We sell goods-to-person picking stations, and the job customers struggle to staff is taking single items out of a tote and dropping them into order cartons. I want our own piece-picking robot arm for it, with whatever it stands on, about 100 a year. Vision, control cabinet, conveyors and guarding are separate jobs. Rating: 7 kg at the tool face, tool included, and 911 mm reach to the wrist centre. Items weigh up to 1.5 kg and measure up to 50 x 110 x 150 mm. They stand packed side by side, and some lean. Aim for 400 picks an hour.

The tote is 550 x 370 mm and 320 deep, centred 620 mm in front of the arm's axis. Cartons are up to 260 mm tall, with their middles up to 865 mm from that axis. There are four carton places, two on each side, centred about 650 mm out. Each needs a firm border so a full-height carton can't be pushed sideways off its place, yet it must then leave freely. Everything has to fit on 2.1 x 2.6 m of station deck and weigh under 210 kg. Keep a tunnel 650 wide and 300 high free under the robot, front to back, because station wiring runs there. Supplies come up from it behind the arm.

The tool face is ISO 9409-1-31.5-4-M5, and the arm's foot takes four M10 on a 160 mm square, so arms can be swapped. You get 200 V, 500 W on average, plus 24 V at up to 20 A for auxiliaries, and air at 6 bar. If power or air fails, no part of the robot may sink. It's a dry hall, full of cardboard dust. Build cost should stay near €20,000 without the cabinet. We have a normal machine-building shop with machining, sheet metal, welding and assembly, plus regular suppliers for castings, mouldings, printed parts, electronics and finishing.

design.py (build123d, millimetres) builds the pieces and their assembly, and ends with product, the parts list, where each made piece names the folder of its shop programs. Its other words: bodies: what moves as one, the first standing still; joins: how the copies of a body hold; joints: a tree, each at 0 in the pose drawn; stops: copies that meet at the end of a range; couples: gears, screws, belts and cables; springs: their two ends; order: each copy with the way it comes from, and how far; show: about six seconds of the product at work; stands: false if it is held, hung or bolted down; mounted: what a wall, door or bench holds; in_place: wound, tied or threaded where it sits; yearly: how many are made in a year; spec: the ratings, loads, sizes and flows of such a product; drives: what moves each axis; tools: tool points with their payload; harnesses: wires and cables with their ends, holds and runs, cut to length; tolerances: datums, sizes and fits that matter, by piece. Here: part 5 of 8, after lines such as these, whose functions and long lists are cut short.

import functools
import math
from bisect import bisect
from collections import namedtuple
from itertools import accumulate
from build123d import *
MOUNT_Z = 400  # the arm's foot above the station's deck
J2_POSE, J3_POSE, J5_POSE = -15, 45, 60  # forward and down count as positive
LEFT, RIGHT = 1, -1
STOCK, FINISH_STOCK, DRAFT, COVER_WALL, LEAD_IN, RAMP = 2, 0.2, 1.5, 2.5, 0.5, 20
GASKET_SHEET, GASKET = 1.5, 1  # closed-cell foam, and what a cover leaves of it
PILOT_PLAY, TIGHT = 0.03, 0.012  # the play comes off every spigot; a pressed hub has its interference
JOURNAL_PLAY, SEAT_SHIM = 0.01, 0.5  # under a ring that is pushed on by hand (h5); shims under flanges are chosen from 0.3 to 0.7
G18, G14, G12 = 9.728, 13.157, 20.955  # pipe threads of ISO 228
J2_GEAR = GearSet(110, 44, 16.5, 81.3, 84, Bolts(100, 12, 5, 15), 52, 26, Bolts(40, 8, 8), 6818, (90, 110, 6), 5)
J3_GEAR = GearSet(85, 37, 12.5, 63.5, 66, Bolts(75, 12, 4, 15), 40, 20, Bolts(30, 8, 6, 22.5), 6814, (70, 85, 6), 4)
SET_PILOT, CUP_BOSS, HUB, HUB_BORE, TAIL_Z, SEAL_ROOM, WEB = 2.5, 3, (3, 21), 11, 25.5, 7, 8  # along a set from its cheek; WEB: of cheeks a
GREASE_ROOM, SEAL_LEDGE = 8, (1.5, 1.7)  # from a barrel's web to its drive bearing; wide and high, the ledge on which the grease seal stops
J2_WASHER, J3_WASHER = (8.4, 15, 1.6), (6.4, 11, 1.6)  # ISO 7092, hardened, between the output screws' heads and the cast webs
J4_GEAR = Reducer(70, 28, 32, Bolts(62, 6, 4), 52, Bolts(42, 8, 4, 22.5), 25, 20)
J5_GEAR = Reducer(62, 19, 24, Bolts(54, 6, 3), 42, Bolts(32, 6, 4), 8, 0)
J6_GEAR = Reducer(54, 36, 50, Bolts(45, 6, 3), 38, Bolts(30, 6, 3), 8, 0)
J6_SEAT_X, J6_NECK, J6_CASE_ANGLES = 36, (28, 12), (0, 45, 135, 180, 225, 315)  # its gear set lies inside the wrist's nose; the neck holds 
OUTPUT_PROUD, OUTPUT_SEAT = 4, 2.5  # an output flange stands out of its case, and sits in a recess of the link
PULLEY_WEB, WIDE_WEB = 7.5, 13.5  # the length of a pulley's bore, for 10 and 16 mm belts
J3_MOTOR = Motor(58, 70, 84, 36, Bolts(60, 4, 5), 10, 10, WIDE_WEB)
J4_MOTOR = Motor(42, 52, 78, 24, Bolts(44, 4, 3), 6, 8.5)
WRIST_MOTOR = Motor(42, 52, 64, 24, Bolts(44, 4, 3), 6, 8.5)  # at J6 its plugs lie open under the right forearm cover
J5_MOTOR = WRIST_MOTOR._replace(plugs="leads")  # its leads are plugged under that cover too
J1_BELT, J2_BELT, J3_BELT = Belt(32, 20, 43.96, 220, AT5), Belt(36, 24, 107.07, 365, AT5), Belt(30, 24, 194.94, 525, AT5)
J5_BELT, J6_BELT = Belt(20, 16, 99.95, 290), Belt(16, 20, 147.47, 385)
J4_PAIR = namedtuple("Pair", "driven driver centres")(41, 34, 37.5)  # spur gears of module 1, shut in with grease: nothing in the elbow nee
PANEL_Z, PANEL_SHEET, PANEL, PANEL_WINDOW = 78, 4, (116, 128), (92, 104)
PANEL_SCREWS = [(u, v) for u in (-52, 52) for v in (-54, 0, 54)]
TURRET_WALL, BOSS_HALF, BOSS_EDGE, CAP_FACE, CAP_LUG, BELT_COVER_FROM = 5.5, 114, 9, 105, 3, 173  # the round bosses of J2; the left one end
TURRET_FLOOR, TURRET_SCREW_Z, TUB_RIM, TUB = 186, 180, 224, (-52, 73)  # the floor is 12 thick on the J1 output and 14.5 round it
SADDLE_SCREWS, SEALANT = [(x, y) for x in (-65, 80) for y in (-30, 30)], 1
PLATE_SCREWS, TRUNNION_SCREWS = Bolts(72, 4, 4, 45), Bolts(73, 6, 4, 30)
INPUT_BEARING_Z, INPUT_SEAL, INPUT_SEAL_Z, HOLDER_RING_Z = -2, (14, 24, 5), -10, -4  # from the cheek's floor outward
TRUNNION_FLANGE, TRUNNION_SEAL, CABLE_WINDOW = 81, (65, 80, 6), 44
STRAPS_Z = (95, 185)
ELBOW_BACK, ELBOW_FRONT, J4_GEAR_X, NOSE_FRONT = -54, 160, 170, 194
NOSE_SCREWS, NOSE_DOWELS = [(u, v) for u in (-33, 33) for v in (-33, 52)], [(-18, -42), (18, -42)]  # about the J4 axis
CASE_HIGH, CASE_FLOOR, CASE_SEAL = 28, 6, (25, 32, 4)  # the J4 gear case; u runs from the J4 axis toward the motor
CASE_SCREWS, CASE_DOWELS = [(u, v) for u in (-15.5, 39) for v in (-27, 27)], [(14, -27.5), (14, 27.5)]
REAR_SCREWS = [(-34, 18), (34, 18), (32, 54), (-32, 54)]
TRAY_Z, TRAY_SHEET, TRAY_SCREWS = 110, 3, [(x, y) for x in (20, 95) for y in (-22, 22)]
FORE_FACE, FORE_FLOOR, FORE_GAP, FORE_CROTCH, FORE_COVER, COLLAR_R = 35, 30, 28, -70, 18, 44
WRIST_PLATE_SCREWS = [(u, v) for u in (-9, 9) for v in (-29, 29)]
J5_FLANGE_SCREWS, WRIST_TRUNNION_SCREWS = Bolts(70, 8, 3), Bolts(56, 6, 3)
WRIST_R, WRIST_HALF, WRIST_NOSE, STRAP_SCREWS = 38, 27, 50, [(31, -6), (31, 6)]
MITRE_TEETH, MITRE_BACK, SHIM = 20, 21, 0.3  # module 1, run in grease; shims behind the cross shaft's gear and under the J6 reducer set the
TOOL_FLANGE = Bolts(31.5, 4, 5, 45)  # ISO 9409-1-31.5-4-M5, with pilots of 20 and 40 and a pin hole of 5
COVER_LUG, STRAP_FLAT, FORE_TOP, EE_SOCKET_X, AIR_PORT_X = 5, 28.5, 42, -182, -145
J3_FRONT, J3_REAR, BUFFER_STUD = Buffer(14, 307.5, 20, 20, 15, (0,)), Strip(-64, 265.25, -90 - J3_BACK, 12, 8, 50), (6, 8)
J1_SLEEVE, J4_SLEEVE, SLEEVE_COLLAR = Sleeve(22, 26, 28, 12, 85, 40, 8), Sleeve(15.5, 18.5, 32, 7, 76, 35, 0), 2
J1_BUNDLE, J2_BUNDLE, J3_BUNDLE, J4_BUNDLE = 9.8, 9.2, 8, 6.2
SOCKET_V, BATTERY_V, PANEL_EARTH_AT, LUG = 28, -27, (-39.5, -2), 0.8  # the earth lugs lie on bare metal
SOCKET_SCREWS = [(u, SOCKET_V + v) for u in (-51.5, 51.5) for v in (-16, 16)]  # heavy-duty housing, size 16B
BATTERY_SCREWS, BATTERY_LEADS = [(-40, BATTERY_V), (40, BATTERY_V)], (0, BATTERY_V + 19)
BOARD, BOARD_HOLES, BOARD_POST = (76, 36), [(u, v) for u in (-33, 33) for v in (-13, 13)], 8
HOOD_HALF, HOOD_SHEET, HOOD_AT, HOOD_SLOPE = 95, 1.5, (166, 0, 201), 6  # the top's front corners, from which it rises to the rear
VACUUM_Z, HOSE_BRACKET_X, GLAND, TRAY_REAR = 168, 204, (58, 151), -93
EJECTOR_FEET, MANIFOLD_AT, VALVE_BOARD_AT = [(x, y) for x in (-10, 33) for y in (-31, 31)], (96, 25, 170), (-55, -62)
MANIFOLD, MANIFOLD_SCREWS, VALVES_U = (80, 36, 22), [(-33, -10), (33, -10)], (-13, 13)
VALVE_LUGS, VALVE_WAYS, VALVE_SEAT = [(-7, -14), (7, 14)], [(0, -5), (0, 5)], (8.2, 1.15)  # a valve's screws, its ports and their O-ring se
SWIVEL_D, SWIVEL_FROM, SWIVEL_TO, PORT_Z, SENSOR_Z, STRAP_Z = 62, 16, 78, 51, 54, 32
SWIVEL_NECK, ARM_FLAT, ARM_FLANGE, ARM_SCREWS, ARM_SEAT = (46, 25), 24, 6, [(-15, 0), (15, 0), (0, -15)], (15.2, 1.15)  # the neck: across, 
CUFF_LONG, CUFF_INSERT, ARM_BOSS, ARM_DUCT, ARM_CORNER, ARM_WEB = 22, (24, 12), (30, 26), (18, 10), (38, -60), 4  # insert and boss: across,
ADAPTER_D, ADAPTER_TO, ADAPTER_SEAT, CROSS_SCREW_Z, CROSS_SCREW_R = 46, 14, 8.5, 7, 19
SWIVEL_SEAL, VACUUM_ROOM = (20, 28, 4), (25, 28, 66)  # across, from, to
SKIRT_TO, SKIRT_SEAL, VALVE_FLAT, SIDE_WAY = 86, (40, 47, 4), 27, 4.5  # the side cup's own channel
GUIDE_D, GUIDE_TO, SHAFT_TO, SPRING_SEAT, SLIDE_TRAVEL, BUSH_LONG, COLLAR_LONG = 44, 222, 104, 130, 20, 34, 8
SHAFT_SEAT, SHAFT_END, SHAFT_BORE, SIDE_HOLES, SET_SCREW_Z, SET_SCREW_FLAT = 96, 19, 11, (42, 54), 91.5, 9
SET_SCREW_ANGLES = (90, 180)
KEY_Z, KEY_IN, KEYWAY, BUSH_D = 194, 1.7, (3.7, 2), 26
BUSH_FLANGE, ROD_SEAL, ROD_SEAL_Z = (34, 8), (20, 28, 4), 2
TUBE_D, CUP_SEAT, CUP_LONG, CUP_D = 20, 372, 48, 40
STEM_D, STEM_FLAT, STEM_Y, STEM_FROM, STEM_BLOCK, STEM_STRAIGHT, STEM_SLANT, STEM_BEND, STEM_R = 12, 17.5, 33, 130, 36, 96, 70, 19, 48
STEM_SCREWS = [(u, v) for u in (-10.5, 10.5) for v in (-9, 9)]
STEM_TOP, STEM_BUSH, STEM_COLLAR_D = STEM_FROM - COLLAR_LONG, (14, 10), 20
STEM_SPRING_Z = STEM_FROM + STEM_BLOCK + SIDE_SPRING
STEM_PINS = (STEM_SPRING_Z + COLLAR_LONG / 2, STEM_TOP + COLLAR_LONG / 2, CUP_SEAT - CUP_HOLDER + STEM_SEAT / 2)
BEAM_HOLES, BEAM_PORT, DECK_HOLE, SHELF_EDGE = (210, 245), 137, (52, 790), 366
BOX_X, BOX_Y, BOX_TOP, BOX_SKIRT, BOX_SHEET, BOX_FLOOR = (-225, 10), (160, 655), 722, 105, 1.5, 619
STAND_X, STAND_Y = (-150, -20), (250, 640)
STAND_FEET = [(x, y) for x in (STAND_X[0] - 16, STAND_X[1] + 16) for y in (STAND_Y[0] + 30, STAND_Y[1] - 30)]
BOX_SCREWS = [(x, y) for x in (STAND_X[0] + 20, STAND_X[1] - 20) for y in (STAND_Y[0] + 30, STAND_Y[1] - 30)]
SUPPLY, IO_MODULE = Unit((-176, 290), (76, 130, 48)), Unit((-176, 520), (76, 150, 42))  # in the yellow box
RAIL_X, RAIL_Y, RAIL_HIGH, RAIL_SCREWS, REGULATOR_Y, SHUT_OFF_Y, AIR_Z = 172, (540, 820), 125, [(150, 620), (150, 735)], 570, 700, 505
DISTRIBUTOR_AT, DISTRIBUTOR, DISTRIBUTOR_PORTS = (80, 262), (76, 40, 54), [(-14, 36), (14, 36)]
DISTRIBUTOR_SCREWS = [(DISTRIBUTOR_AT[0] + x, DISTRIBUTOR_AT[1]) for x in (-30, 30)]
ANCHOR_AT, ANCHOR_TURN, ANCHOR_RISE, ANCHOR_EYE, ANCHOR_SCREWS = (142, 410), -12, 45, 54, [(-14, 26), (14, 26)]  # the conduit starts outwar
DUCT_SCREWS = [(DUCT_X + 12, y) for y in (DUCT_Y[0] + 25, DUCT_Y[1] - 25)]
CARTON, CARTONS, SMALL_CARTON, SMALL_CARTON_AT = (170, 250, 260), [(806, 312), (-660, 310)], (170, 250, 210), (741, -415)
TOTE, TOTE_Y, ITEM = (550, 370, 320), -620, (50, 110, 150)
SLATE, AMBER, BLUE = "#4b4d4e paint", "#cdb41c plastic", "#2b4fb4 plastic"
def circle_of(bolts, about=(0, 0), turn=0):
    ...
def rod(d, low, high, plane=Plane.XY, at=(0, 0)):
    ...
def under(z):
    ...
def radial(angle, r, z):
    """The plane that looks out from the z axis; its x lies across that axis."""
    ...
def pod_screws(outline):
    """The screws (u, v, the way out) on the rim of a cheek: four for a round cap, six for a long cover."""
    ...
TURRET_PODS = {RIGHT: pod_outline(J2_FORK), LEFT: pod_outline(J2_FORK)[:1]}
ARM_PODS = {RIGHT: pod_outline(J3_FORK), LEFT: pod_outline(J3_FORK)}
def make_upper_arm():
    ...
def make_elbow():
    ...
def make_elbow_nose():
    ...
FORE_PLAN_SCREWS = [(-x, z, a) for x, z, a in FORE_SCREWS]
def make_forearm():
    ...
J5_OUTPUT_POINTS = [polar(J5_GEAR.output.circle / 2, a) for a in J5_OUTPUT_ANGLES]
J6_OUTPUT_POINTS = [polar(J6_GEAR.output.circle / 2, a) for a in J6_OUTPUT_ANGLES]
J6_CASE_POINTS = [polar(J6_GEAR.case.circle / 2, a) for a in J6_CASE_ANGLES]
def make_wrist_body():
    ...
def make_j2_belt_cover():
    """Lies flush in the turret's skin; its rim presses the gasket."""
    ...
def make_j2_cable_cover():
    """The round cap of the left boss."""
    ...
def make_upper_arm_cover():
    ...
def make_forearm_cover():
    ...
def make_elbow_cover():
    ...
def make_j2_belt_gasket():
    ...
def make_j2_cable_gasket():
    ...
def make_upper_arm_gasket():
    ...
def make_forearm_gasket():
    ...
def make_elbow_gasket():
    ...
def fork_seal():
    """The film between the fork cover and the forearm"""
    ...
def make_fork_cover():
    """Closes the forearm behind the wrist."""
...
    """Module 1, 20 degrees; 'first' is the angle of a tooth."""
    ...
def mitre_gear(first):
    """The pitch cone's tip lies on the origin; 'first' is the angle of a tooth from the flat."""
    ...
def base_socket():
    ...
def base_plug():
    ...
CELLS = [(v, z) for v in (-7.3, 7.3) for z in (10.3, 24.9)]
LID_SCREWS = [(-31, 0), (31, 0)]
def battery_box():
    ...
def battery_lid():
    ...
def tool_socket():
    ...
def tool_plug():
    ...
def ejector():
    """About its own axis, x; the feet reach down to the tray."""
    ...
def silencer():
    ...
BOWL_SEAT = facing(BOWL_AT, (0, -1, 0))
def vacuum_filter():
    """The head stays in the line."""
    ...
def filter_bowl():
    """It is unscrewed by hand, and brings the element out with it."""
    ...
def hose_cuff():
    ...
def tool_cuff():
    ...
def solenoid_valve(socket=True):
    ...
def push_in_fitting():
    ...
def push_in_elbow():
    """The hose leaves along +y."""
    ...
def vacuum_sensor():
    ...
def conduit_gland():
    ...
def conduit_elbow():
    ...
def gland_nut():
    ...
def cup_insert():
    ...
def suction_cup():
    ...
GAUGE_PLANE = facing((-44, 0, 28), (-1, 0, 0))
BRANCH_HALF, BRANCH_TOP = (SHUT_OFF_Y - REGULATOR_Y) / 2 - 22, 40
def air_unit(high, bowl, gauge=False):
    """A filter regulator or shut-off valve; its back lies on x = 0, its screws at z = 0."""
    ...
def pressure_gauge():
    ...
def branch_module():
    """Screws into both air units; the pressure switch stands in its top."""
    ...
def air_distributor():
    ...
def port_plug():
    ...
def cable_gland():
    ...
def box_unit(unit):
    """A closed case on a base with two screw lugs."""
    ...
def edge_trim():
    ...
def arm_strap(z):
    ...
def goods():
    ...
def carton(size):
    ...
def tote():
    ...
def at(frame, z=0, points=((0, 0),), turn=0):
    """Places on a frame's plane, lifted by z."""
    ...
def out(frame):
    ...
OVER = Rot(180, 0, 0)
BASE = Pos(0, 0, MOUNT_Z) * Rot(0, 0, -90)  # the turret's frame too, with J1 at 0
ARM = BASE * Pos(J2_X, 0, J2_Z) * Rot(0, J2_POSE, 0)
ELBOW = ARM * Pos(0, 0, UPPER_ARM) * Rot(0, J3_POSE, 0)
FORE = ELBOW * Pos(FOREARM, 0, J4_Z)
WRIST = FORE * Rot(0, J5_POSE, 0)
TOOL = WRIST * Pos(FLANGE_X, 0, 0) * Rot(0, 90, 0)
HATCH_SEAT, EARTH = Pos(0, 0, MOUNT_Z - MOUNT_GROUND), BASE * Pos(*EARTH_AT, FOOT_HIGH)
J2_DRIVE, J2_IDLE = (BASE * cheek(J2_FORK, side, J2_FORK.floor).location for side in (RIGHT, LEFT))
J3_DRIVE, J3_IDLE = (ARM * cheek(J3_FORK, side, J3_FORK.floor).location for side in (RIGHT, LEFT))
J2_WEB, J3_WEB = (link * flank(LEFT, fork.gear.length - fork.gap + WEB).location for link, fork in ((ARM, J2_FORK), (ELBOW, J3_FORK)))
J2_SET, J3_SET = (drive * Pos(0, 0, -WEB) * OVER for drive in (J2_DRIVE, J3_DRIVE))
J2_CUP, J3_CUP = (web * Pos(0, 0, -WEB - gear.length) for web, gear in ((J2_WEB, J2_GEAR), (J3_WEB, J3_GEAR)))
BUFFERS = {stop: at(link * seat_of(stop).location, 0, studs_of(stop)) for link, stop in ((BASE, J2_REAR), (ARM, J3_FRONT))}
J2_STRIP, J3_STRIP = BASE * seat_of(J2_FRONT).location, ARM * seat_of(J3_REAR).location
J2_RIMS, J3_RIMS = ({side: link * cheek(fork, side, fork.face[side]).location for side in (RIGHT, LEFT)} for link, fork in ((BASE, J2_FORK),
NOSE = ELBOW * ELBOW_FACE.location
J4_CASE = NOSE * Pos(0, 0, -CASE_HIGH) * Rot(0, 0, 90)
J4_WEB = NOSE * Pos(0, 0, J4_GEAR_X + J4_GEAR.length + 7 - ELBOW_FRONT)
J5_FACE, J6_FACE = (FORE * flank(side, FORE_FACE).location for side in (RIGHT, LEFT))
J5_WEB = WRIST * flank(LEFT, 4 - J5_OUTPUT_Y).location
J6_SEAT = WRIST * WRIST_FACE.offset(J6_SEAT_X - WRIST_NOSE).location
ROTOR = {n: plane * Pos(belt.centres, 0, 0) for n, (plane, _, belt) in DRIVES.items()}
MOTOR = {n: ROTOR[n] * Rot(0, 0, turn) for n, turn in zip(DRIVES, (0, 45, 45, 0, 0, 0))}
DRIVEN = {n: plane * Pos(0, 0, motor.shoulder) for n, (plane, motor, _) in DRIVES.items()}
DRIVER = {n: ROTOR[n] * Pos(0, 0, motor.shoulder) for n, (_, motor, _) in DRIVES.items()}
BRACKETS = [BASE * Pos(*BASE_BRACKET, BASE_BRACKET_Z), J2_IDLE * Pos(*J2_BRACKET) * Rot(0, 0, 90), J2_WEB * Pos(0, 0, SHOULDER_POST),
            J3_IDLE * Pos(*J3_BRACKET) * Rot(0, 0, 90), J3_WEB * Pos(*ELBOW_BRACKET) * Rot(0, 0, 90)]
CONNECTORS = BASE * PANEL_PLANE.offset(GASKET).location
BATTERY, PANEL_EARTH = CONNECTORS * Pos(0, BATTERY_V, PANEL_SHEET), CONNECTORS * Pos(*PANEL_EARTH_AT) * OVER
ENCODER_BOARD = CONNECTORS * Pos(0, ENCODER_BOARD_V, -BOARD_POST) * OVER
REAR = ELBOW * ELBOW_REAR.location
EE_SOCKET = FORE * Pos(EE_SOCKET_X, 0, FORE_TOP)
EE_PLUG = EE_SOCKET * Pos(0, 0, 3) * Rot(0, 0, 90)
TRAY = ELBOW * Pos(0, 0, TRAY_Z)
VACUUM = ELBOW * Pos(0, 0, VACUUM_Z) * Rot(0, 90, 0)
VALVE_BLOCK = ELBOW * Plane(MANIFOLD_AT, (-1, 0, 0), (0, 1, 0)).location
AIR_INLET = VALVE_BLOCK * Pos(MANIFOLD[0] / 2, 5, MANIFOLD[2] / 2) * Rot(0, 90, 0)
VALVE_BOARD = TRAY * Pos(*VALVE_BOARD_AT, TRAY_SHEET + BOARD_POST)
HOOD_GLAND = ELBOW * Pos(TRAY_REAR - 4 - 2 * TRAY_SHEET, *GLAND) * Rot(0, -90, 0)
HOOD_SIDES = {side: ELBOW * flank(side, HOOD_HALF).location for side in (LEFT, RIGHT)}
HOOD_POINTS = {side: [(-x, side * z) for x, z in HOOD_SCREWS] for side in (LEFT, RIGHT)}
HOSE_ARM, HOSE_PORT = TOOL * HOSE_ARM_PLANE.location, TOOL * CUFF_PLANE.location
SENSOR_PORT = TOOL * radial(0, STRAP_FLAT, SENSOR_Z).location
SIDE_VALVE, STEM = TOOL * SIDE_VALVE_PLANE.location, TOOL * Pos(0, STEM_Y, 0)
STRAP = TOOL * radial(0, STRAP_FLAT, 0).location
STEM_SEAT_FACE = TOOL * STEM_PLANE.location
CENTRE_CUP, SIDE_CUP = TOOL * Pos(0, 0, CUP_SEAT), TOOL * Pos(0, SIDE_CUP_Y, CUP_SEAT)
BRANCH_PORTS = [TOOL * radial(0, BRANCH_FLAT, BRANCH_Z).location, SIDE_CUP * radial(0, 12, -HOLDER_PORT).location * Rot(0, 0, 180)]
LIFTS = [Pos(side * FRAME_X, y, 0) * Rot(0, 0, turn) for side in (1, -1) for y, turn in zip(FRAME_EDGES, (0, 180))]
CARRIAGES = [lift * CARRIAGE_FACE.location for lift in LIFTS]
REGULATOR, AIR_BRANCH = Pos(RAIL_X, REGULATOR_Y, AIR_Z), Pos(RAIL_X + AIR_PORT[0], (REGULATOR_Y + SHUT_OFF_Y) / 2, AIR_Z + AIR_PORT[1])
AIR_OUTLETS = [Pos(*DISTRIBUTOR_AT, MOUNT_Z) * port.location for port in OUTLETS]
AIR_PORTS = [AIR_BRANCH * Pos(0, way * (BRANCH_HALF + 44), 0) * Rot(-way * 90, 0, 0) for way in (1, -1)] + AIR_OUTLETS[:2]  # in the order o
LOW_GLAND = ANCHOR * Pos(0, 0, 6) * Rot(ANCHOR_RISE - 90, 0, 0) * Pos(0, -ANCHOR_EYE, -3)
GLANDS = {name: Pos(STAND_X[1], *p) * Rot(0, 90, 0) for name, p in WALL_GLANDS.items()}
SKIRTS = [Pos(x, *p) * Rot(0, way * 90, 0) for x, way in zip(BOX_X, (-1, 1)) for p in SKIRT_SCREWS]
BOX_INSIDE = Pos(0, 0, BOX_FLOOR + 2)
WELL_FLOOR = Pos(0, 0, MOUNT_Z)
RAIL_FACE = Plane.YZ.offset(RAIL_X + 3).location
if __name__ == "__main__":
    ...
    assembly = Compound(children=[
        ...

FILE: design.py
        *[p * button_screw(4, 10) for p in at(BASE, TUB_RIM + 3, SADDLE_SCREWS)],  # Saddle screw
        *[p * washer(4.3, 9, 0.8) for p in at(ROTOR[2], 4, circle_of(PLATE_SCREWS))],  # Washer M4
        *[p * cap_screw(4, 10) for p in at(ROTOR[2], 4 + 0.8, circle_of(PLATE_SCREWS))],  # Motor plate screw
        ARM * make_upper_arm(),  # Upper arm-1
        J2_SET * set_spline(J2_GEAR),  # J2 circular spline-1
        J2_CUP * set_cup(J2_GEAR),  # J2 flexspline-1
        J2_SET * set_generator(J2_GEAR),  # J2 wave generator-1
        J2_CUP * make_j2_clamp_ring(),  # J2 clamp ring-1
        *[p * washer(*J2_WASHER) for p in at(J2_WEB, 0, circle_of(J2_GEAR.output))],  # J2 output washer
        *[p * cap_screw(8, 25) for p in at(J2_WEB, J2_WASHER[2], circle_of(J2_GEAR.output))],  # Output screw M8
        J2_CUP * Pos(0, 0, J2_GEAR.length - SEAL_LEDGE[1]) * OVER * lip_seal(*J2_GEAR.seal),  # J2 grease seal-1
        J2_SET * Pos(0, 0, drive_bearing_z(J2_GEAR)) * bearing(6818, True),  # Bearing 6818 outer ring-1
        J2_SET * Pos(0, 0, drive_bearing_z(J2_GEAR)) * bearing(6818, False),  # Bearing 6818 inner ring-1
        J2_SET * make_j2_bearing_carrier(),  # J2 bearing carrier-1
        J2_IDLE * Pos(0, 0, -26) * bearing(6812, True),  # Bearing 6812 outer ring-1
        J2_IDLE * Pos(0, 0, -26) * bearing(6812, False),  # Bearing 6812 inner ring-1
        J2_IDLE * Pos(0, 0, -15.5) * lip_seal(*TRUNNION_SEAL),  # Trunnion seal-1
        J2_IDLE * make_trunnion_shim(),  # Trunnion shim-1
        J2_IDLE * make_trunnion(),  # Trunnion-1
        *[p * cap_screw(4, 12) for p in at(J2_IDLE, SEAT_SHIM + 4, circle_of(TRUNNION_SCREWS))],  # Trunnion screw
        BRACKETS[2] * make_cable_bracket(),  # Cable bracket-2
        BRACKETS[2] * Pos(0, 0, 1.5) * cap_screw(4, 6),  # Bracket screw-2
        J2_DRIVE * make_j2_bearing_holder(),  # J2 bearing holder-1
        J2_DRIVE * Pos(0, 0, HOLDER_RING_Z) * o_ring(J2_GEAR.pilot - 2.4, 1.5),  # J2 holder O-ring-1
        J2_DRIVE * Pos(0, 0, INPUT_SEAL_Z) * lip_seal(*INPUT_SEAL),  # Input seal-1
        J2_DRIVE * Pos(0, 0, INPUT_BEARING_Z) * bearing(6001, True),  # Bearing 6001 outer ring-1
        J2_DRIVE * Pos(0, 0, INPUT_BEARING_Z) * bearing(6001, False),  # Bearing 6001 inner ring-1
        J2_DRIVE * Pos(0, 0, INPUT_BEARING_Z + 8.05) * circlip(25, 29.4, 1.2),  # Circlip-1
        J2_DRIVE * make_input_shaft(),  # Input shaft-1
        *[p * parallel_key() for p in [J2_DRIVE * seat.location for seat in KEY_SEATS]],  # Shaft key
        J2_SET * Pos(0, 0, HUB[1]) * circlip(HUB_BORE - 0.5, 14, 1),  # Shaft circlip-1
        J2_SET * Pos(0, 0, TAIL_Z) * bearing(688, True),  # Tail bearing outer ring-1
        J2_SET * Pos(0, 0, TAIL_Z) * bearing(688, False),  # Tail bearing inner ring-1
        *[p * cap_screw(5, 35) for p in at(J2_DRIVE, J2_GEAR.flange, circle_of(J2_GEAR.case))],  # J2 reducer screw
        DRIVEN[2] * Pos(0, 0, -4) * washer(12.1, 16, 4),  # Pulley spacer-1
        DRIVEN[2] * pulley(J2_BELT, False, 12),  # J2 input pulley-1
        DRIVEN[2] * Pos(0, 0, WIDE_WEB) * washer(4.3, 16, 1.5),  # Input washer-1
        DRIVEN[2] * Pos(0, 0, WIDE_WEB + 1.5) * cap_screw(4, 8),  # Pulley screw M4, thread lock-3
        DRIVEN[2] * timing_belt(J2_BELT),  # J2 belt-1
        BRACKETS[1] * make_cable_bracket(),  # Cable bracket-3
        BRACKETS[1] * Pos(0, 0, 1.5) * cap_screw(4, 6),  # Bracket screw-3
        # upper arm and J3
        BUFFERS[J3_FRONT][0] * buffer(J3_FRONT),  # Low stop buffer-1
        J3_STRIP * strip_buffer(J3_REAR),  # J3 stop strip-1
        ROTOR[3] * make_shoulder_motor_plate(),  # Shoulder motor plate-2
        MOTOR[3] * motor_case(J3_MOTOR),  # J3 motor-1
        ROTOR[3] * motor_rotor(J3_MOTOR),  # J3 motor rotor-1
        *[p * cap_screw(5, 12) for p in at(MOTOR[3], 4, circle_of(J3_MOTOR.bolts, turn=45))],  # Motor screw M5
        DRIVER[3] * pulley(J3_BELT, True, 10),  # J3 motor pulley-1
        DRIVER[3] * Pos(0, 0, WIDE_WEB) * washer(4.3, 12, 1),  # Pulley washer M4-3
        DRIVER[3] * Pos(0, 0, WIDE_WEB + 1) * cap_screw(4, 8),  # Pulley screw M4, thread lock-4
        *[p * washer(4.3, 9, 0.8) for p in at(ROTOR[3], 4, circle_of(PLATE_SCREWS))],  # Washer M4
        *[p * cap_screw(4, 10) for p in at(ROTOR[3], 4 + 0.8, circle_of(PLATE_SCREWS))],  # Motor plate screw
        ELBOW * make_elbow(),  # Elbow-1
        J3_SET * set_spline(J3_GEAR),  # J3 circular spline-1
        J3_CUP * set_cup(J3_GEAR),  # J3 flexspline-1
        J3_SET * set_generator(J3_GEAR),  # J3 wave generator-1
        J3_CUP * make_j3_clamp_ring(),  # J3 clamp ring-1
        *[p * washer(*J3_WASHER) for p in at(J3_WEB, 0, circle_of(J3_GEAR.output))],  # J3 output washer
        *[p * cap_screw(6, 20) for p in at(J3_WEB, J3_WASHER[2], circle_of(J3_GEAR.output))],  # J3 output screw
        J3_CUP * Pos(0, 0, J3_GEAR.length - SEAL_LEDGE[1]) * OVER * lip_seal(*J3_GEAR.seal),  # J3 grease seal-1
        J3_SET * Pos(0, 0, drive_bearing_z(J3_GEAR)) * bearing(6814, True),  # Bearing 6814 outer ring-1
        J3_SET * Pos(0, 0, drive_bearing_z(J3_GEAR)) * bearing(6814, False),  # Bearing 6814 inner ring-1
        J3_SET * make_j3_bearing_carrier(),  # J3 bearing carrier-1
        J3_IDLE * Pos(0, 0, -26) * bearing(6812, True),  # Bearing 6812 outer ring-2
        J3_IDLE * Pos(0, 0, -26) * bearing(6812, False),  # Bearing 6812 inner ring-2
        J3_IDLE * Pos(0, 0, -15.5) * lip_seal(*TRUNNION_SEAL),  # Trunnion seal-2
        J3_IDLE * make_trunnion_shim(),  # Trunnion shim-2
        J3_IDLE * make_trunnion(),  # Trunnion-2
        *[p * cap_screw(4, 12) for p in at(J3_IDLE, SEAT_SHIM + 4, circle_of(TRUNNION_SCREWS))],  # Trunnion screw
        BRACKETS[4] * make_cable_bracket(),  # Cable bracket-4
        BRACKETS[4] * Pos(0, 0, 1.5) * cap_screw(4, 8),  # Web screw, thread sealant-1
        J3_DRIVE * make_j3_bearing_holder(),  # J3 bearing holder-1
        J3_DRIVE * Pos(0, 0, HOLDER_RING_Z) * o_ring(J3_GEAR.pilot - 2.4, 1.5),  # J3 holder O-ring-1
        J3_DRIVE * Pos(0, 0, INPUT_SEAL_Z) * lip_seal(*INPUT_SEAL),  # Input seal-2
        J3_DRIVE * Pos(0, 0, INPUT_BEARING_Z) * bearing(6001, True),  # Bearing 6001 outer ring-2
        J3_DRIVE * Pos(0, 0, INPUT_BEARING_Z) * bearing(6001, False),  # Bearing 6001 inner ring-2
        J3_DRIVE * Pos(0, 0, INPUT_BEARING_Z + 8.05) * circlip(25, 29.4, 1.2),  # Circlip-2
        J3_DRIVE * make_input_shaft(),  # Input shaft-2
        *[p * parallel_key() for p in [J3_DRIVE * seat.location for seat in KEY_SEATS]],  # Shaft key
        J3_SET * Pos(0, 0, HUB[1]) * circlip(HUB_BORE - 0.5, 14, 1),  # Shaft circlip-2
        J3_SET * Pos(0, 0, TAIL_Z) * bearing(688, True),  # Tail bearing outer ring-2
        J3_SET * Pos(0, 0, TAIL_Z) * bearing(688, False),  # Tail bearing inner ring-2
        *[p * cap_screw(4, 30) for p in at(J3_DRIVE, J3_GEAR.flange, circle_of(J3_GEAR.case))],  # J3 reducer screw
        DRIVEN[3] * Pos(0, 0, -4) * washer(12.1, 16, 4),  # Pulley spacer-2
        DRIVEN[3] * pulley(J3_BELT, False, 12),  # J3 input pulley-1
        DRIVEN[3] * Pos(0, 0, WIDE_WEB) * washer(4.3, 16, 1.5),  # Input washer-2
        DRIVEN[3] * Pos(0, 0, WIDE_WEB + 1.5) * cap_screw(4, 8),  # Pulley screw M4, thread lock-5
        DRIVEN[3] * timing_belt(J3_BELT),  # J3 belt-1
        BRACKETS[3] * make_cable_bracket(),  # Cable bracket-5
        BRACKETS[3] * Pos(0, 0, 1.5) * cap_screw(4, 6),  # Bracket screw-4
        # J4
        ELBOW * make_elbow_nose(),  # Elbow nose-1
        *[p * dowel(4, 12) for p in at(NOSE, -6, NOSE_DOWELS)],  # Nose dowel
        NOSE * Pos(0, 0, 3) * bearing(6805, True),  # Bearing 6805 outer ring-1
        NOSE * Pos(0, 0, 3) * bearing(6805, False),  # Bearing 6805 inner ring-1
        NOSE * Pos(0, 0, J4_GEAR_X - ELBOW_FRONT) * circular_spline(J4_GEAR),  # J4 circular spline-1
        NOSE * Pos(0, 0, J4_GEAR_X - ELBOW_FRONT) * flexspline(J4_GEAR),  # J4 flexspline-1
        NOSE * Pos(0, 0, J4_GEAR_X - ELBOW_FRONT) * wave_generator(J4_GEAR),  # J4 wave generator-1
        *[p * cap_screw(4, 14) for p in at(NOSE * OVER, -4.2, circle_of(J4_GEAR.case))],  # Reducer screw M4
        DRIVEN[4] * spur_gear(J4_PAIR.driven, 0, rod(J4_GEAR.shaft - TIGHT, 0, PULLEY_WEB)),  # J4 input gear-1
        *[p * dowel(4, 12) for p in at(J4_CASE, CASE_HIGH - 6, CASE_DOWELS)],  # Nose dowel
        J4_CASE * make_j4_gear_case(),  # J4 gear case-1
        J4_CASE * Pos(0, 0, CASE_SEAL[2] + LEAD_IN) * OVER * lip_seal(*CASE_SEAL),  # Gear case seal-1
        MOTOR[4] * motor_case(J4_MOTOR),  # J4 motor-1
        ROTOR[4] * motor_rotor(J4_MOTOR),  # J4 motor rotor-1
        *[p * cap_screw(3, 10) for p in at(MOTOR[4], 4, circle_of(J4_MOTOR.bolts, turn=45))],  # Motor screw M3
        DRIVER[4] * spur_gear(J4_PAIR.driver, 180 / J4_PAIR.driver, flatted(J4_MOTOR.shaft, 0, PULLEY_WEB)),  # J4 motor pinion-1
        DRIVER[4] * Pos(0, 0, PULLEY_WEB) * washer(3.2, 9, 0.8),  # Pulley washer M3-1
        DRIVER[4] * Pos(0, 0, PULLEY_WEB + 0.8) * cap_screw(3, 6),  # Pulley screw M3, thread lock-1
        *[p * cap_screw(4, 35) for p in at(J4_CASE * OVER, 0, CASE_SCREWS)],  # Gear case screw
        *[p * cap_screw(5, 16) for p in at(NOSE, 7, NOSE_SCREWS)],  # Nose screw
        # forearm, J5 and J6
        FORE * make_forearm(),  # Forearm-1
        J4_WEB * make_j4_cable_sleeve(),  # J4 cable sleeve-1
        *[p * cap_screw(4, 14) for p in at(J4_WEB, 0, circle_of(J4_GEAR.output))],  # J4 output screw
        FORE * fork_seal(),  # Fork seal-1
        FORE * make_fork_cover(),  # Fork cover-1
        *[p * tapping_screw(2.9, 13) for p in [face * Pos(-FORE_CROTCH - 7, 0, 0) for face in (J5_FACE, J6_FACE)]],  # Fork cover screw
        WRIST * make_wrist_body(),  # Wrist body-1
        J5_FACE * make_j5_input_flange(),  # J5 input flange-1
        J5_FACE * Pos(0, 0, -3.5) * bearing(688, True),  # Bearing 688 outer ring-1
        J5_FACE * Pos(0, 0, -3.5) * bearing(688, False),  # Bearing 688 inner ring-1
        J5_FACE * OVER * circular_spline(J5_GEAR),  # J5 circular spline-1
        J5_WEB * Pos(0, 0, -4 - J5_GEAR.length) * flexspline(J5_GEAR),  # J5 flexspline-1
        J5_FACE * OVER * wave_generator(J5_GEAR),  # J5 wave generator-1
        *[p * cap_screw(3, 8) for p in at(J5_FACE, 3, circle_of(J5_GEAR.case))],  # Wrist screw
        *[p * cap_screw(3, 8) for p in at(J5_FACE, 3, circle_of(J5_FLANGE_SCREWS))],  # Wrist screw
        *[p * cap_screw(4, 10) for p in at(J5_WEB, 0, J5_OUTPUT_POINTS)],  # J5 output screw
        J6_SEAT * circular_spline(J6_GEAR),  # J6 circular spline-1
        J6_SEAT * flexspline(J6_GEAR),  # J6 flexspline-1
        J6_SEAT * wave_generator(J6_GEAR),  # J6 wave generator-1
        J6_SEAT * Pos(0, 0, -J6_NECK[1]) * bearing(608, True),  # Bearing 608 outer ring-1
        J6_SEAT * Pos(0, 0, -J6_NECK[1]) * bearing(608, False),  # Bearing 608 inner ring-1
        J6_SEAT * Pos(0, 0, -J6_SEAT_X) * mitre_gear(180 / MITRE_TEETH),  # J6 mitre gear-1
        J6_SEAT * Pos(0, 0, J6_GEAR.length) * united(rod(J6_GEAR.shaft + 0.06, -3, 0)),  # J6 sealing cap-1
        J6_SEAT * Pos(0, 0, -SEAT_SHIM) * make_j6_shim(),  # J6 shim-1
        *[p * cap_screw(3, 35) for p in at(J6_SEAT, J6_GEAR.length - OUTPUT_PROUD - 3.2, J6_CASE_POINTS)],  # J6 reducer screw
        J6_FACE * Pos(0, 0, -15) * bearing(6807, True),  # Bearing 6807 outer ring-2
        J6_FACE * Pos(0, 0, -15) * bearing(6807, False),  # Bearing 6807 inner ring-2
        J6_FACE * make_wrist_trunnion(),  # Wrist trunnion-1
        J6_FACE * Pos(0, 0, -12.5) * bearing(688, True),  # Bearing 688 outer ring-2
        J6_FACE * Pos(0, 0, -12.5) * bearing(688, False),  # Bearing 688 inner ring-2
        J6_FACE * Pos(0, 0, -2) * bearing(688, True),  # Bearing 688 outer ring-3
        J6_FACE * Pos(0, 0, -2) * bearing(688, False),  # Bearing 688 inner ring-3
        J6_FACE * Pos(0, 0, -FORE_FACE) * make_cross_shaft(),  # Cross shaft-1
        J6_FACE * Pos(0, 0, MITRE_BACK - SHIM - FORE_FACE) * washer(6.1, 12, SHIM),  # Mitre shim-1
        J6_FACE * Pos(0, 0, -FORE_FACE) * mitre_gear(J5_POSE),  # Cross shaft mitre gear-1
        WRIST * under(0.5 - WRIST_R).location * set_screw(6, 8),  # Grease plug, thread sealant-1
        *[p * cap_screw(3, 8) for p in at(J6_FACE, 3, circle_of(WRIST_TRUNNION_SCREWS))],  # Wrist screw
        ROTOR[5] * make_wrist_motor_plate(),  # Wrist motor plate-1
        MOTOR[5] * motor_case(J5_MOTOR),  # J5 motor-1
        ROTOR[5] * motor_rotor(WRIST_MOTOR),  # J5 motor rotor-1
        *[p * cap_screw(3, 10) for p in at(MOTOR[5], 3, circle_of(WRIST_MOTOR.bolts, turn=45))],  # Motor screw M3
        DRIVER[5] * pulley(J5_BELT, True, 6),  # J5 motor pulley-1
        DRIVER[5] * Pos(0, 0, PULLEY_WEB) * washer(3.2, 9, 0.8),  # Pulley washer M3-2
        DRIVER[5] * Pos(0, 0, PULLEY_WEB + 0.8) * cap_screw(3, 6),  # Pulley screw M3, thread lock-2
        *[p * washer(4.3, 9, 0.8) for p in at(ROTOR[5], 3, WRIST_PLATE_SCREWS)],  # Washer M4
        *[p * cap_screw(4, 10) for p in at(ROTOR[5], 3 + 0.8, WRIST_PLATE_SCREWS)],  # Motor plate screw
        DRIVEN[5] * pulley(J5_BELT, False, 6),  # J5 input pulley-1
        DRIVEN[5] * Pos(0, 0, PULLEY_WEB) * washer(3.2, 9, 0.8),  # Pulley washer M3-3
        DRIVEN[5] * Pos(0, 0, PULLEY_WEB + 0.8) * cap_screw(3, 6),  # Pulley screw M3, thread lock-3
        DRIVEN[5] * timing_belt(J5_BELT),  # J5 belt-1
        ROTOR[6] * make_wrist_motor_plate(),  # Wrist motor plate-2
        MOTOR[6] * motor_case(WRIST_MOTOR),  # J6 motor-1
        ROTOR[6] * motor_rotor(WRIST_MOTOR),  # J6 motor rotor-1
        *[p * cap_screw(3, 10) for p in at(MOTOR[6], 3, circle_of(WRIST_MOTOR.bolts, turn=45))],  # Motor screw M3
        DRIVER[6] * pulley(J6_BELT, True, 6),  # J6 motor pulley-1

        DRIVER[6] * Pos(0, 0, PULLEY_WEB) * washer(3.2, 9, 0.8),  # Pulley washer M3-4
        DRIVER[6] * Pos(0, 0, PULLEY_WEB + 0.8) * cap_screw(3, 6),  # Pulley screw M3, thread lock-4
        *[p * washer(4.3, 9, 0.8) for p in at(ROTOR[6], 3, WRIST_PLATE_SCREWS)],  # Washer M4
        *[p * cap_screw(4, 10) for p in at(ROTOR[6], 3 + 0.8, WRIST_PLATE_SCREWS)],  # Motor plate screw
        DRIVEN[6] * pulley(J6_BELT, False, 6),  # J6 input pulley-1
        DRIVEN[6] * Pos(0, 0, PULLEY_WEB) * washer(3.2, 9, 0.8),  # Pulley washer M3-5
        DRIVEN[6] * Pos(0, 0, PULLEY_WEB + 0.8) * cap_screw(3, 6),  # Pulley screw M3, thread lock-5
        DRIVEN[6] * timing_belt(J6_BELT),  # J6 belt-1
        TOOL * make_tool_flange(),  # Tool flange-1
        *[p * cap_screw(3, 10) for p in at(TOOL, -3.5, J6_OUTPUT_POINTS)],  # Flange screw
        EE_SOCKET * tool_socket(),  # Tool socket-1
        FORE * Pos(AIR_PORT_X, 0, FORE_TOP) * port_plug(),  # Air port plug-1
        # connector plate
        CONNECTORS * Pos(0, 0, -GASKET) * make_connector_gasket(),  # Connector gasket-1
        CONNECTORS * make_connector_plate(),  # Connector plate-1
        *[p * standoff(3, BOARD_POST, 3) for p in at(ENCODER_BOARD, -BOARD_POST, BOARD_HOLES)],  # Board post
        ENCODER_BOARD * make_encoder_board(),  # Encoder board-1
        *[p * cap_screw(3, 6) for p in at(ENCODER_BOARD, 1.6, BOARD_HOLES)],  # Board screw
        CONNECTORS * Pos(0, SOCKET_V, PANEL_SHEET) * base_socket(),  # Base socket-1
        *[p * cap_screw(4, 8) for p in at(CONNECTORS, PANEL_SHEET + 4, SOCKET_SCREWS)],  # Panel screw
        BATTERY * battery_box(),  # Battery box-1
        *[p * cap_screw(4, 8) for p in at(CONNECTORS, PANEL_SHEET + 4, BATTERY_SCREWS)],  # Panel screw
        *[p * cap_screw(4, 12) for p in at(CONNECTORS, PANEL_SHEET, PANEL_SCREWS)],  # Connector plate screw
        *[p * united([rod(14.5, 0, 49.3), rod(5.5, 49.3, 50.5)]) for p in [BATTERY * Pos(0, v, z) * Rot(0, way * 90, 0) * Pos(0, 0, -25.25) for (v, z), way in zip(CELLS, (1, -1, -1, 1))]],  # Backup cell
        BATTERY * Pos(0, 0, 32.3) * battery_lid(),  # Battery lid-1
        *[p * cap_screw(4, 12) for p in at(BATTERY, 35.3, LID_SCREWS)],  # Battery lid screw
        CONNECTORS * Pos(0, SOCKET_V, PANEL_SHEET + 28) * base_plug(),  # Base plug-1
        BASE * Pos(0, 0, TURRET_FLOOR + J1_SLEEVE.grip) * grommet(J1_SLEEVE, J1_BUNDLE),  # J1 cable grommet-1
        J4_WEB * grommet(J4_SLEEVE, J4_BUNDLE),  # J4 cable grommet-1
        # covers
        HATCH_SEAT * Pos(0, 0, -GASKET_SHEET) * make_hatch_gasket(),  # Hatch gasket-1
        HATCH_SEAT * Pos(0, 0, -GASKET - 2) * make_hatch(),  # Hatch-1
        *[p * cap_screw(5, 10) for p in at(HATCH_SEAT * Rot(0, 180, 0), GASKET + 2, HATCH_SCREWS)],  # Hatch screw
        J2_RIMS[RIGHT] * make_j2_belt_gasket(),  # J2 belt gasket-1
        BASE * make_j2_belt_cover(),  # J2 belt cover-1
        *[p * cap_screw(4, 14) for p in at(J2_RIMS[RIGHT], GASKET + COVER_LUG, pod_screws(TURRET_PODS[RIGHT]))],  # Cover screw M4
        J2_RIMS[LEFT] * make_j2_cable_gasket(),  # J2 cable gasket-1
        J2_RIMS[LEFT] * Pos(0, 0, GASKET) * make_j2_cable_cover(),  # J2 cable cover-1
        *[p * cap_screw(4, 12) for p in at(J2_RIMS[LEFT], GASKET + CAP_LUG, pod_screws(TURRET_PODS[LEFT]))],  # Boss cap screw
        J3_RIMS[RIGHT] * make_upper_arm_gasket(),  # Upper arm gasket-1
        J3_RIMS[RIGHT] * Pos(0, 0, GASKET) * make_upper_arm_cover(),  # Upper arm cover-1
        *[p * cap_screw(4, 14) for p in at(J3_RIMS[RIGHT], GASKET + COVER_LUG, pod_screws(ARM_PODS[LEFT]))],  # Cover screw M4
        J3_RIMS[LEFT] * make_upper_arm_gasket(),  # Upper arm gasket-2
        J3_RIMS[LEFT] * Pos(0, 0, GASKET) * make_upper_arm_cover(),  # Upper arm cover-2
        *[p * cap_screw(4, 14) for p in at(J3_RIMS[LEFT], GASKET + COVER_LUG, pod_screws(ARM_PODS[LEFT]))],  # Cover screw M4
        REAR * make_elbow_gasket(),  # Elbow gasket-1
        REAR * Pos(0, 0, GASKET) * make_elbow_cover(),  # Elbow cover-1
        *[p * cap_screw(4, 12) for p in at(REAR, GASKET + COVER_LUG, REAR_SCREWS)],  # Elbow cover screw
        J5_FACE * make_forearm_gasket(),  # Forearm gasket-1
        J5_FACE * Pos(0, 0, GASKET) * make_forearm_cover(),  # Forearm cover-1
        *[p * cap_screw(3, 12) for p in at(J5_FACE, GASKET + COVER_LUG, FORE_PLAN_SCREWS)],  # Cover screw M3
        J6_FACE * make_forearm_gasket(),  # Forearm gasket-2
        J6_FACE * Pos(0, 0, GASKET) * make_forearm_cover(),  # Forearm cover-2
        *[p * cap_screw(3, 12) for p in at(J6_FACE, GASKET + COVER_LUG, FORE_PLAN_SCREWS)],  # Cover screw M3
        ARM * make_fender(),  # Fender-1
        ARM * arm_strap(STRAPS_Z[0]),  # Lower fender tie-1
        ARM * arm_strap(STRAPS_Z[1]),  # Upper fender tie-1
        # hood
        TRAY * make_tray(),  # Tray-1
        *[p * clinch_nut() for p in [p * OVER for p in at(TRAY, 0, EJECTOR_FEET)]],  # Clinch nut
        *[p * clinch_nut() for p in [p * OVER for side in (LEFT, RIGHT) for p in at(HOOD_SIDES[side], -HOOD_SHEET - TRAY_SHEET, HOOD_POINTS[side])]],  # Clinch nut
        TRAY * Pos(0, 0, TRAY_SHEET) * make_hose_bracket(),  # Hose bracket-1
        *[p * cap_screw(5, 10) for p in at(TRAY, TRAY_SHEET, TRAY_SCREWS[:2])],  # Tray screw, thread lock
        *[p * cap_screw(5, 12) for p in at(TRAY, TRAY_SHEET + 3, TRAY_SCREWS[2:])],  # Hose bracket screw
        ELBOW * Pos(0, 0, VACUUM_Z) * ejector(),  # Ejector-1
        VACUUM * Pos(0, 0, -20) * OVER * silencer(),  # Silencer-1
        VACUUM * Pos(0, 0, 140) * vacuum_filter(),  # Vacuum filter-1
        VACUUM * Pos(0, 0, 140) * BOWL_SEAT.location * filter_bowl(),  # Filter bowl-1
        VALVE_BLOCK * make_manifold(),  # Manifold-1
        *[p * o_ring(6, 1.5) for p in at(VALVE_BLOCK, 0.58, [(u, -5) for u in VALVES_U])],  # Manifold O-ring
        *[p * cap_screw(4, 30) for p in at(VALVE_BLOCK, MANIFOLD[2], MANIFOLD_SCREWS)],  # Manifold screw
        *[p * o_ring(5, 1.5) for p in at(VALVE_BLOCK, MANIFOLD[2] - VALVE_SEAT[1] / 2, VALVE_PORTS)],  # Valve O-ring
        VALVE_BLOCK * Pos(VALVES_U[0], 0, MANIFOLD[2]) * solenoid_valve(),  # Suction valve-1
        VALVE_BLOCK * Pos(VALVES_U[1], 0, MANIFOLD[2]) * solenoid_valve(),  # Blow-off valve-1
        *[p * cap_screw(3, 14) for p in at(VALVE_BLOCK, MANIFOLD[2] + 8, VALVE_SCREWS)],  # Valve screw
        AIR_INLET * push_in_fitting(),  # Hose fitting-1
        *[p * cap_screw(4, 10) for p in at(TRAY, TRAY_SHEET + 4, EJECTOR_FEET)],  # Ejector screw
        VACUUM * Pos(0, 0, HOSE_BRACKET_X) * hose_cuff(),  # Hose cuff-1
        *[p * standoff(3, BOARD_POST, 3) for p in at(VALVE_BOARD, -BOARD_POST, BOARD_HOLES)],  # Board post
        VALVE_BOARD * make_valve_board(),  # Valve board-1
        *[p * cap_screw(3, 6) for p in at(VALVE_BOARD, 1.6, BOARD_HOLES)],  # Board screw
        HOOD_GLAND * conduit_elbow(),  # Conduit elbow-1
        HOOD_GLAND * Pos(0, 0, -TRAY_SHEET - 4) * gland_nut(),  # Gland nut-1
        ELBOW * make_hood(),  # Hood-1
        *[p * make_hood_pane() for p in [ELBOW * Plane.XZ.offset(y).location for y in (HOOD_SHEET - HOOD_HALF, HOOD_HALF - HOOD_SHEET - 2)]],  # Hood pane
        *[p * button_screw(4, 8) for p in at(HOOD_SIDES[LEFT], 0, HOOD_POINTS[LEFT])],  # Hood screw, thread lock
        *[p * button_screw(4, 8) for p in at(HOOD_SIDES[RIGHT], 0, HOOD_POINTS[RIGHT])],  # Hood screw, thread lock
        # suction tool
        TOOL * Pos(TOOL_FLANGE.circle / 2, 0, -5) * dowel(5, 10),  # Tool dowel-1
        TOOL * make_tool_adapter(),  # Tool adapter-1
        *[p * cap_screw(5, 16) for p in at(TOOL, ADAPTER_SEAT, circle_of(TOOL_FLANGE))],  # Tool screw
        TOOL * make_tool_shaft(),  # Tool shaft-1
        *[p * cap_screw(5, 16) for p in [TOOL * radial(a, CROSS_SCREW_R, CROSS_SCREW_Z).location for a in SET_SCREW_ANGLES]],  # Cross screw
        TOOL * make_swivel(),  # Swivel-1
        *[p * lip_seal(*SWIVEL_SEAL) for p in [TOOL * Pos(0, 0, VACUUM_ROOM[1] - SWIVEL_SEAL[2]), TOOL * Pos(0, 0, VACUUM_ROOM[2] + SWIVEL_SEAL[2]) * OVER]],  # Swivel seal
        TOOL * Pos(0, 0, SWIVEL_FROM) * bearing(6804, True),  # Bearing 6804 outer ring-1
        TOOL * Pos(0, 0, SWIVEL_FROM) * bearing(6804, False),  # Bearing 6804 inner ring-1
        TOOL * Pos(0, 0, SWIVEL_TO - 7) * bearing(6804, True),  # Bearing 6804 outer ring-2
        TOOL * Pos(0, 0, SWIVEL_TO - 7) * bearing(6804, False),  # Bearing 6804 inner ring-2
        HOSE_ARM * Pos(0, 0, -ARM_SEAT[1] / 2) * o_ring(12, 1.5),  # Hose arm O-ring-1
        TOOL * make_hose_arm(),  # Hose arm-1
        HOSE_PORT * OVER * washer(G12, *CUFF_INSERT),  # Cuff insert-1
        *[p * cap_screw(4, 12) for p in at(HOSE_ARM, ARM_FLANGE, ARM_SCREWS)],  # Hose arm screw
        HOSE_PORT * tool_cuff(),  # Tool cuff-1
        SENSOR_PORT * vacuum_sensor(),  # Vacuum sensor-1
        TOOL * Pos(0, 0, SKIRT_TO) * OVER * lip_seal(*SKIRT_SEAL),  # Skirt seal-1
        *[p * o_ring(5, 1.5) for p in at(SIDE_VALVE, -VALVE_SEAT[1] / 2, VALVE_WAYS)],  # Valve O-ring
        SIDE_VALVE * solenoid_valve(False),  # Side cup valve-1
        *[p * cap_screw(3, 14) for p in at(SIDE_VALVE, 8, VALVE_LUGS)],  # Valve screw
        STRAP * make_swivel_strap(),  # Swivel strap-1
        *[p * button_screw(4, 8) for p in at(STRAP, 2, STRAP_HOLES)],  # Strap screw, thread lock
        TOOL * Pos(0, 0, SHAFT_TO - 3) * o_ring(SHAFT_END - 2.4, 1.5),  # Shaft O-ring-1
        TOOL * make_slide_guide(),  # Slide guide-1
        TOOL * Pos(0, 0, SPRING_SEAT) * make_slide_spring(),  # Slide spring-1
        TOOL * make_slide_tube(),  # Slide tube-1
        TOOL * Pos(0, 0, COLLAR_FROM) * make_slide_collar(),  # Slide collar-1
        TOOL * radial(90, -12, COLLAR_FROM + COLLAR_LONG / 2).location * dowel(3, 24),  # Collar pin-1
        TOOL * Pos(0, 0, GUIDE_TO) * make_slide_bush(),  # Slide bush-1
        TOOL * Pos(0, 0, GUIDE_TO + ROD_SEAL_Z + ROD_SEAL[2]) * OVER * lip_seal(ROD_SEAL[0] - 0.8, ROD_SEAL[1] + 0.2, ROD_SEAL[2]),  # Slide seal-1
        TOOL * radial(0, TUBE_D / 2 - KEY_IN + 12, KEY_Z).location * dog_screw(),  # Key screw, thread sealant-1
        *[p * set_screw(5, 10) for p in [TOOL * radial(a, SET_SCREW_FLAT + 10, SET_SCREW_Z).location for a in SET_SCREW_ANGLES]],  # Guide set screw, thread lock
        STEM_SEAT_FACE * make_stem_block(),  # Stem block-1
        *[p * cap_screw(4, 35) for p in at(STEM_SEAT_FACE, 30, STEM_SCREWS)],  # Stem block screw
        *[p * washer(STEM_D + 0.1, STEM_BUSH[0] + 0.04, STEM_BUSH[1]) for p in [STEM * Pos(0, 0, STEM_FROM + z) for z in (0, STEM_BLOCK - STEM_BUSH[1])]],  # Stem bush
        STEM * Pos(0, 0, STEM_TOP) * Rot(0, -90, 0) * make_side_stem(),  # Side stem-1
        STEM * Pos(0, 0, STEM_SPRING_Z) * make_spring_collar(),  # Spring collar-1
        STEM * Pos(0, 0, STEM_FROM + STEM_BLOCK) * make_side_spring(),  # Side spring-1
        STEM * Pos(0, 0, STEM_TOP) * make_stem_collar(),  # Stem collar-1
        *[p * dowel(3, STEM_COLLAR_D) for p in [STEM * radial(0, -STEM_COLLAR_D / 2, z).location for z in STEM_PINS[:2]]],  # Stem pin
        STEM * radial(90, STEM_D / 2 - KEY_IN + 12, STEM_FROM + STEM_BLOCK / 2).location * dog_screw(),  # Key screw, thread sealant-2
        SIDE_CUP * make_cup_holder(),  # Cup holder-1
        SIDE_CUP * radial(0, -12, STEM_PINS[2] - CUP_SEAT).location * dowel(3, 24),  # Collar pin-2
        *[p * push_in_elbow() for p in BRANCH_PORTS],  # Branch elbow
        CENTRE_CUP * cup_insert(),  # Cup insert-1
        CENTRE_CUP * suction_cup(),  # Suction cup-1
        SIDE_CUP * cup_insert(),  # Cup insert-2
        SIDE_CUP * suction_cup(),  # Suction cup-2
        EE_PLUG * tool_plug(),  # Tool plug-1
        # yellow box and air supply
        Pos(*DECK_HOLE, MOUNT_Z) * edge_trim(),  # Edge trim-1
        Pos(STAND_X[0], sum(STAND_Y) / 2, MOUNT_Z) * Rot(0, 0, 180) * make_box_stand(),  # Box stand-1
        Pos(STAND_X[1], sum(STAND_Y) / 2, MOUNT_Z) * make_gland_wall(),  # Gland wall-1
        *[p * clinch_nut() for p in [p * OVER for p in at(BOX_INSIDE, -4, BOX_SCREWS)]],  # Clinch nut
        *[p * cable_gland() for p in GLANDS.values()],  # Cable gland
        *[p * united(hexagon(17, -6, -2), [rod(12, -6, -2)]) for p in GLANDS.values()],  # Cable gland nut
        WELL_FLOOR * make_air_rail(),  # Air rail-1
        *[p * button_screw(5, 8) for p in at(WELL_FLOOR, 2, STAND_FEET)],  # Deck fitting screw
        *[p * button_screw(5, 8) for p in at(WELL_FLOOR, 3, RAIL_SCREWS)],  # Deck fitting screw
        WELL_FLOOR * make_cable_duct(),  # Cable duct-1
        *[p * button_screw(5, 8) for p in at(WELL_FLOOR, 2, DUCT_SCREWS)],  # Deck fitting screw
        ANCHOR * make_conduit_anchor(),  # Conduit anchor-1
        *[p * button_screw(5, 8) for p in at(ANCHOR, 3, ANCHOR_SCREWS)],  # Deck fitting screw
        Pos(0, 0, BOX_FLOOR) * make_box_floor(),  # Box floor-1
        *[p * clinch_nut() for p in [p * OVER for p in at(BOX_INSIDE, -2, UNIT_SCREWS)]],  # Clinch nut
        *[p * clinch_nut() for p in [p * Pos(0, 0, -BOX_SHEET - 2) * OVER for p in SKIRTS]],  # Clinch nut
        BOX_INSIDE * Pos(*SUPPLY.at) * box_unit(SUPPLY),  # Power supply-1
        BOX_INSIDE * Pos(*IO_MODULE.at) * box_unit(IO_MODULE),  # IO module-1
        *[p * button_screw(4, 8) for p in at(BOX_INSIDE, 0, BOX_SCREWS) + at(BOX_INSIDE, 2, UNIT_SCREWS) + SKIRTS],  # Box screw
        Pos(0, 0, BOX_TOP - BOX_SHEET) * make_yellow_box(),  # Yellow box-1
        AIR_BRANCH * branch_module(),  # Branch module-1
        REGULATOR * air_unit(50, 70, gauge=True),  # Filter regulator-1
        Pos(RAIL_X, SHUT_OFF_Y, AIR_Z) * air_unit(36, 24),  # Shut-off valve-1
        *[p * cap_screw(5, 14) for p in at(RAIL_FACE, 0, AIR_SCREWS)],  # Air unit screw
        REGULATOR * GAUGE_PLANE.location * pressure_gauge(),  # Pressure gauge-1
        AIR_BRANCH * Pos(0, 0, BRANCH_TOP) * vacuum_sensor(),  # Pressure switch-1
        Pos(*DISTRIBUTOR_AT, MOUNT_Z) * air_distributor(),  # Air distributor-1
        *[p * cap_screw(5, 60) for p in at(WELL_FLOOR, DISTRIBUTOR[2], DISTRIBUTOR_SCREWS)],  # Distributor screw
        *[p * port_plug() for p in AIR_OUTLETS[2:]],  # Air port plug
        *[p * push_in_fitting() for p in AIR_PORTS],  # Hose fitting
        LOW_GLAND * conduit_gland(),  # Conduit gland-1
        LOW_GLAND * Pos(0, 0, -7) * gland_nut(),  # Gland nut-2
        # what it picks from
        Pos(0, TOTE_Y, 0) * tote(),  # Tote-1
        *[p * carton(CARTON) for p in [Pos(*p, 0) for p in CARTONS]],  # Order carton
        Pos(*SMALL_CARTON_AT, 0) * carton(SMALL_CARTON),  # Small order carton-1
        Pos(0, TOTE_Y, 5) * goods(),  # Goods-1
    ])


def copies(name, first, last):
    return [f"{name}-{k}" for k in range(first, last + 1)]


def made(folder, material, finish):
    return {"folder": folder, "material": material, "finish": finish}


def bought(name, material, finish, grams, **more):
    return {"bought": name, "material": material, "finish": finish, "grams": grams} | more


def bought_buffer(stop, grams):
    size, long = BUFFER_STUD
    return bought(f"urethane buffer {stop.d} x {stop.high}, 95 Shore A, with M{size} stud", "polyurethane", AMBER, grams, threads=[thread(size, (0, 0, 0), (0, 0, -long), True)])


def bought_strip(stop, grams):
    return bought(f"urethane buffer strip {stop.wide} x {stop.high}, {stop.long} long, 95 Shore A", "polyurethane", AMBER, grams)


def fine_thread(d, start, end, male):
    return {"male": male, "d": d, "pitch": 1.5, "from": (0, 0, start), "to": (0, 0, end)}


def set_of(name, count, k):
    return copies(name, count * (k - 1) + 1, count * k)


def lift_steps(k):
    front, side = out(CARRIAGES[k - 1]), (math.copysign(1, LIFTS[k - 1].position.X), 0, 0)
    return [{"put": [f"Lift axis-{k}", f"Lift carriage-{k}"], "from": (0, 0, 1), "travel": 400},
            {"put": set_of("Lift axis screw", 4, k), "from": -front, "travel": 20},
            {"put": [f"Frame carrier-{k}"], "from": front, "travel": 100},
            {"put": set_of("Carriage screw", 4, k), "from": front, "travel": 26},
            {"put": set_of("Cover post", 4, k), "from": front, "travel": 90},
            {"put": [f"Lift cover-{k}"], "from": front, "travel": 80},
            {"put": set_of("Lift cover screw", 4, k), "from": front, "travel": 16},
            {"put": [f"Window frame-{k}"], "path": [front * 5, Vector(0, 0, 420), Vector(side) * 100]},
            {"put": set_of("Frame screw", 6, k), "from": front, "travel": 20}]


def hinge(name, on, moves, frame, travel=None):
    return {"name": name, "type": "hinge", "on": on, "moves": moves, "at": frame.position, "axis": out(frame)} | ({"range": travel} if travel else {})


def reducer(n, ratio):
    return {"follows": f"J{n} input", "drive": f"J{n}", "ratio": ratio, "between": [f"J{n} wave generator-1", f"J{n} flexspline-1"], "unit": True}


def belt_stage(n, drive):
    return {"follows": f"J{n} rotor", "drive": drive, "between": [f"J{n} motor pulley-1", f"J{n} input pulley-1"], "belt": f"J{n} belt-1"}


def servo(n, rated, peak, speed):
    return {"joint": f"J{n}", "by": [f"J{n} motor-1", f"J{n} motor rotor-1"], "rated": rated, "peak": peak, "speed": speed, "brake": True}


def reach(turn, lean, forearm):
    """Joint values with the tool plumb: J1, the upper arm from upright and the forearm from level."""
    return {"J1": turn, "J2": lean - J2_POSE, "J3": forearm - lean - J3_POSE, "J5": 90 - forearm - J5_POSE}
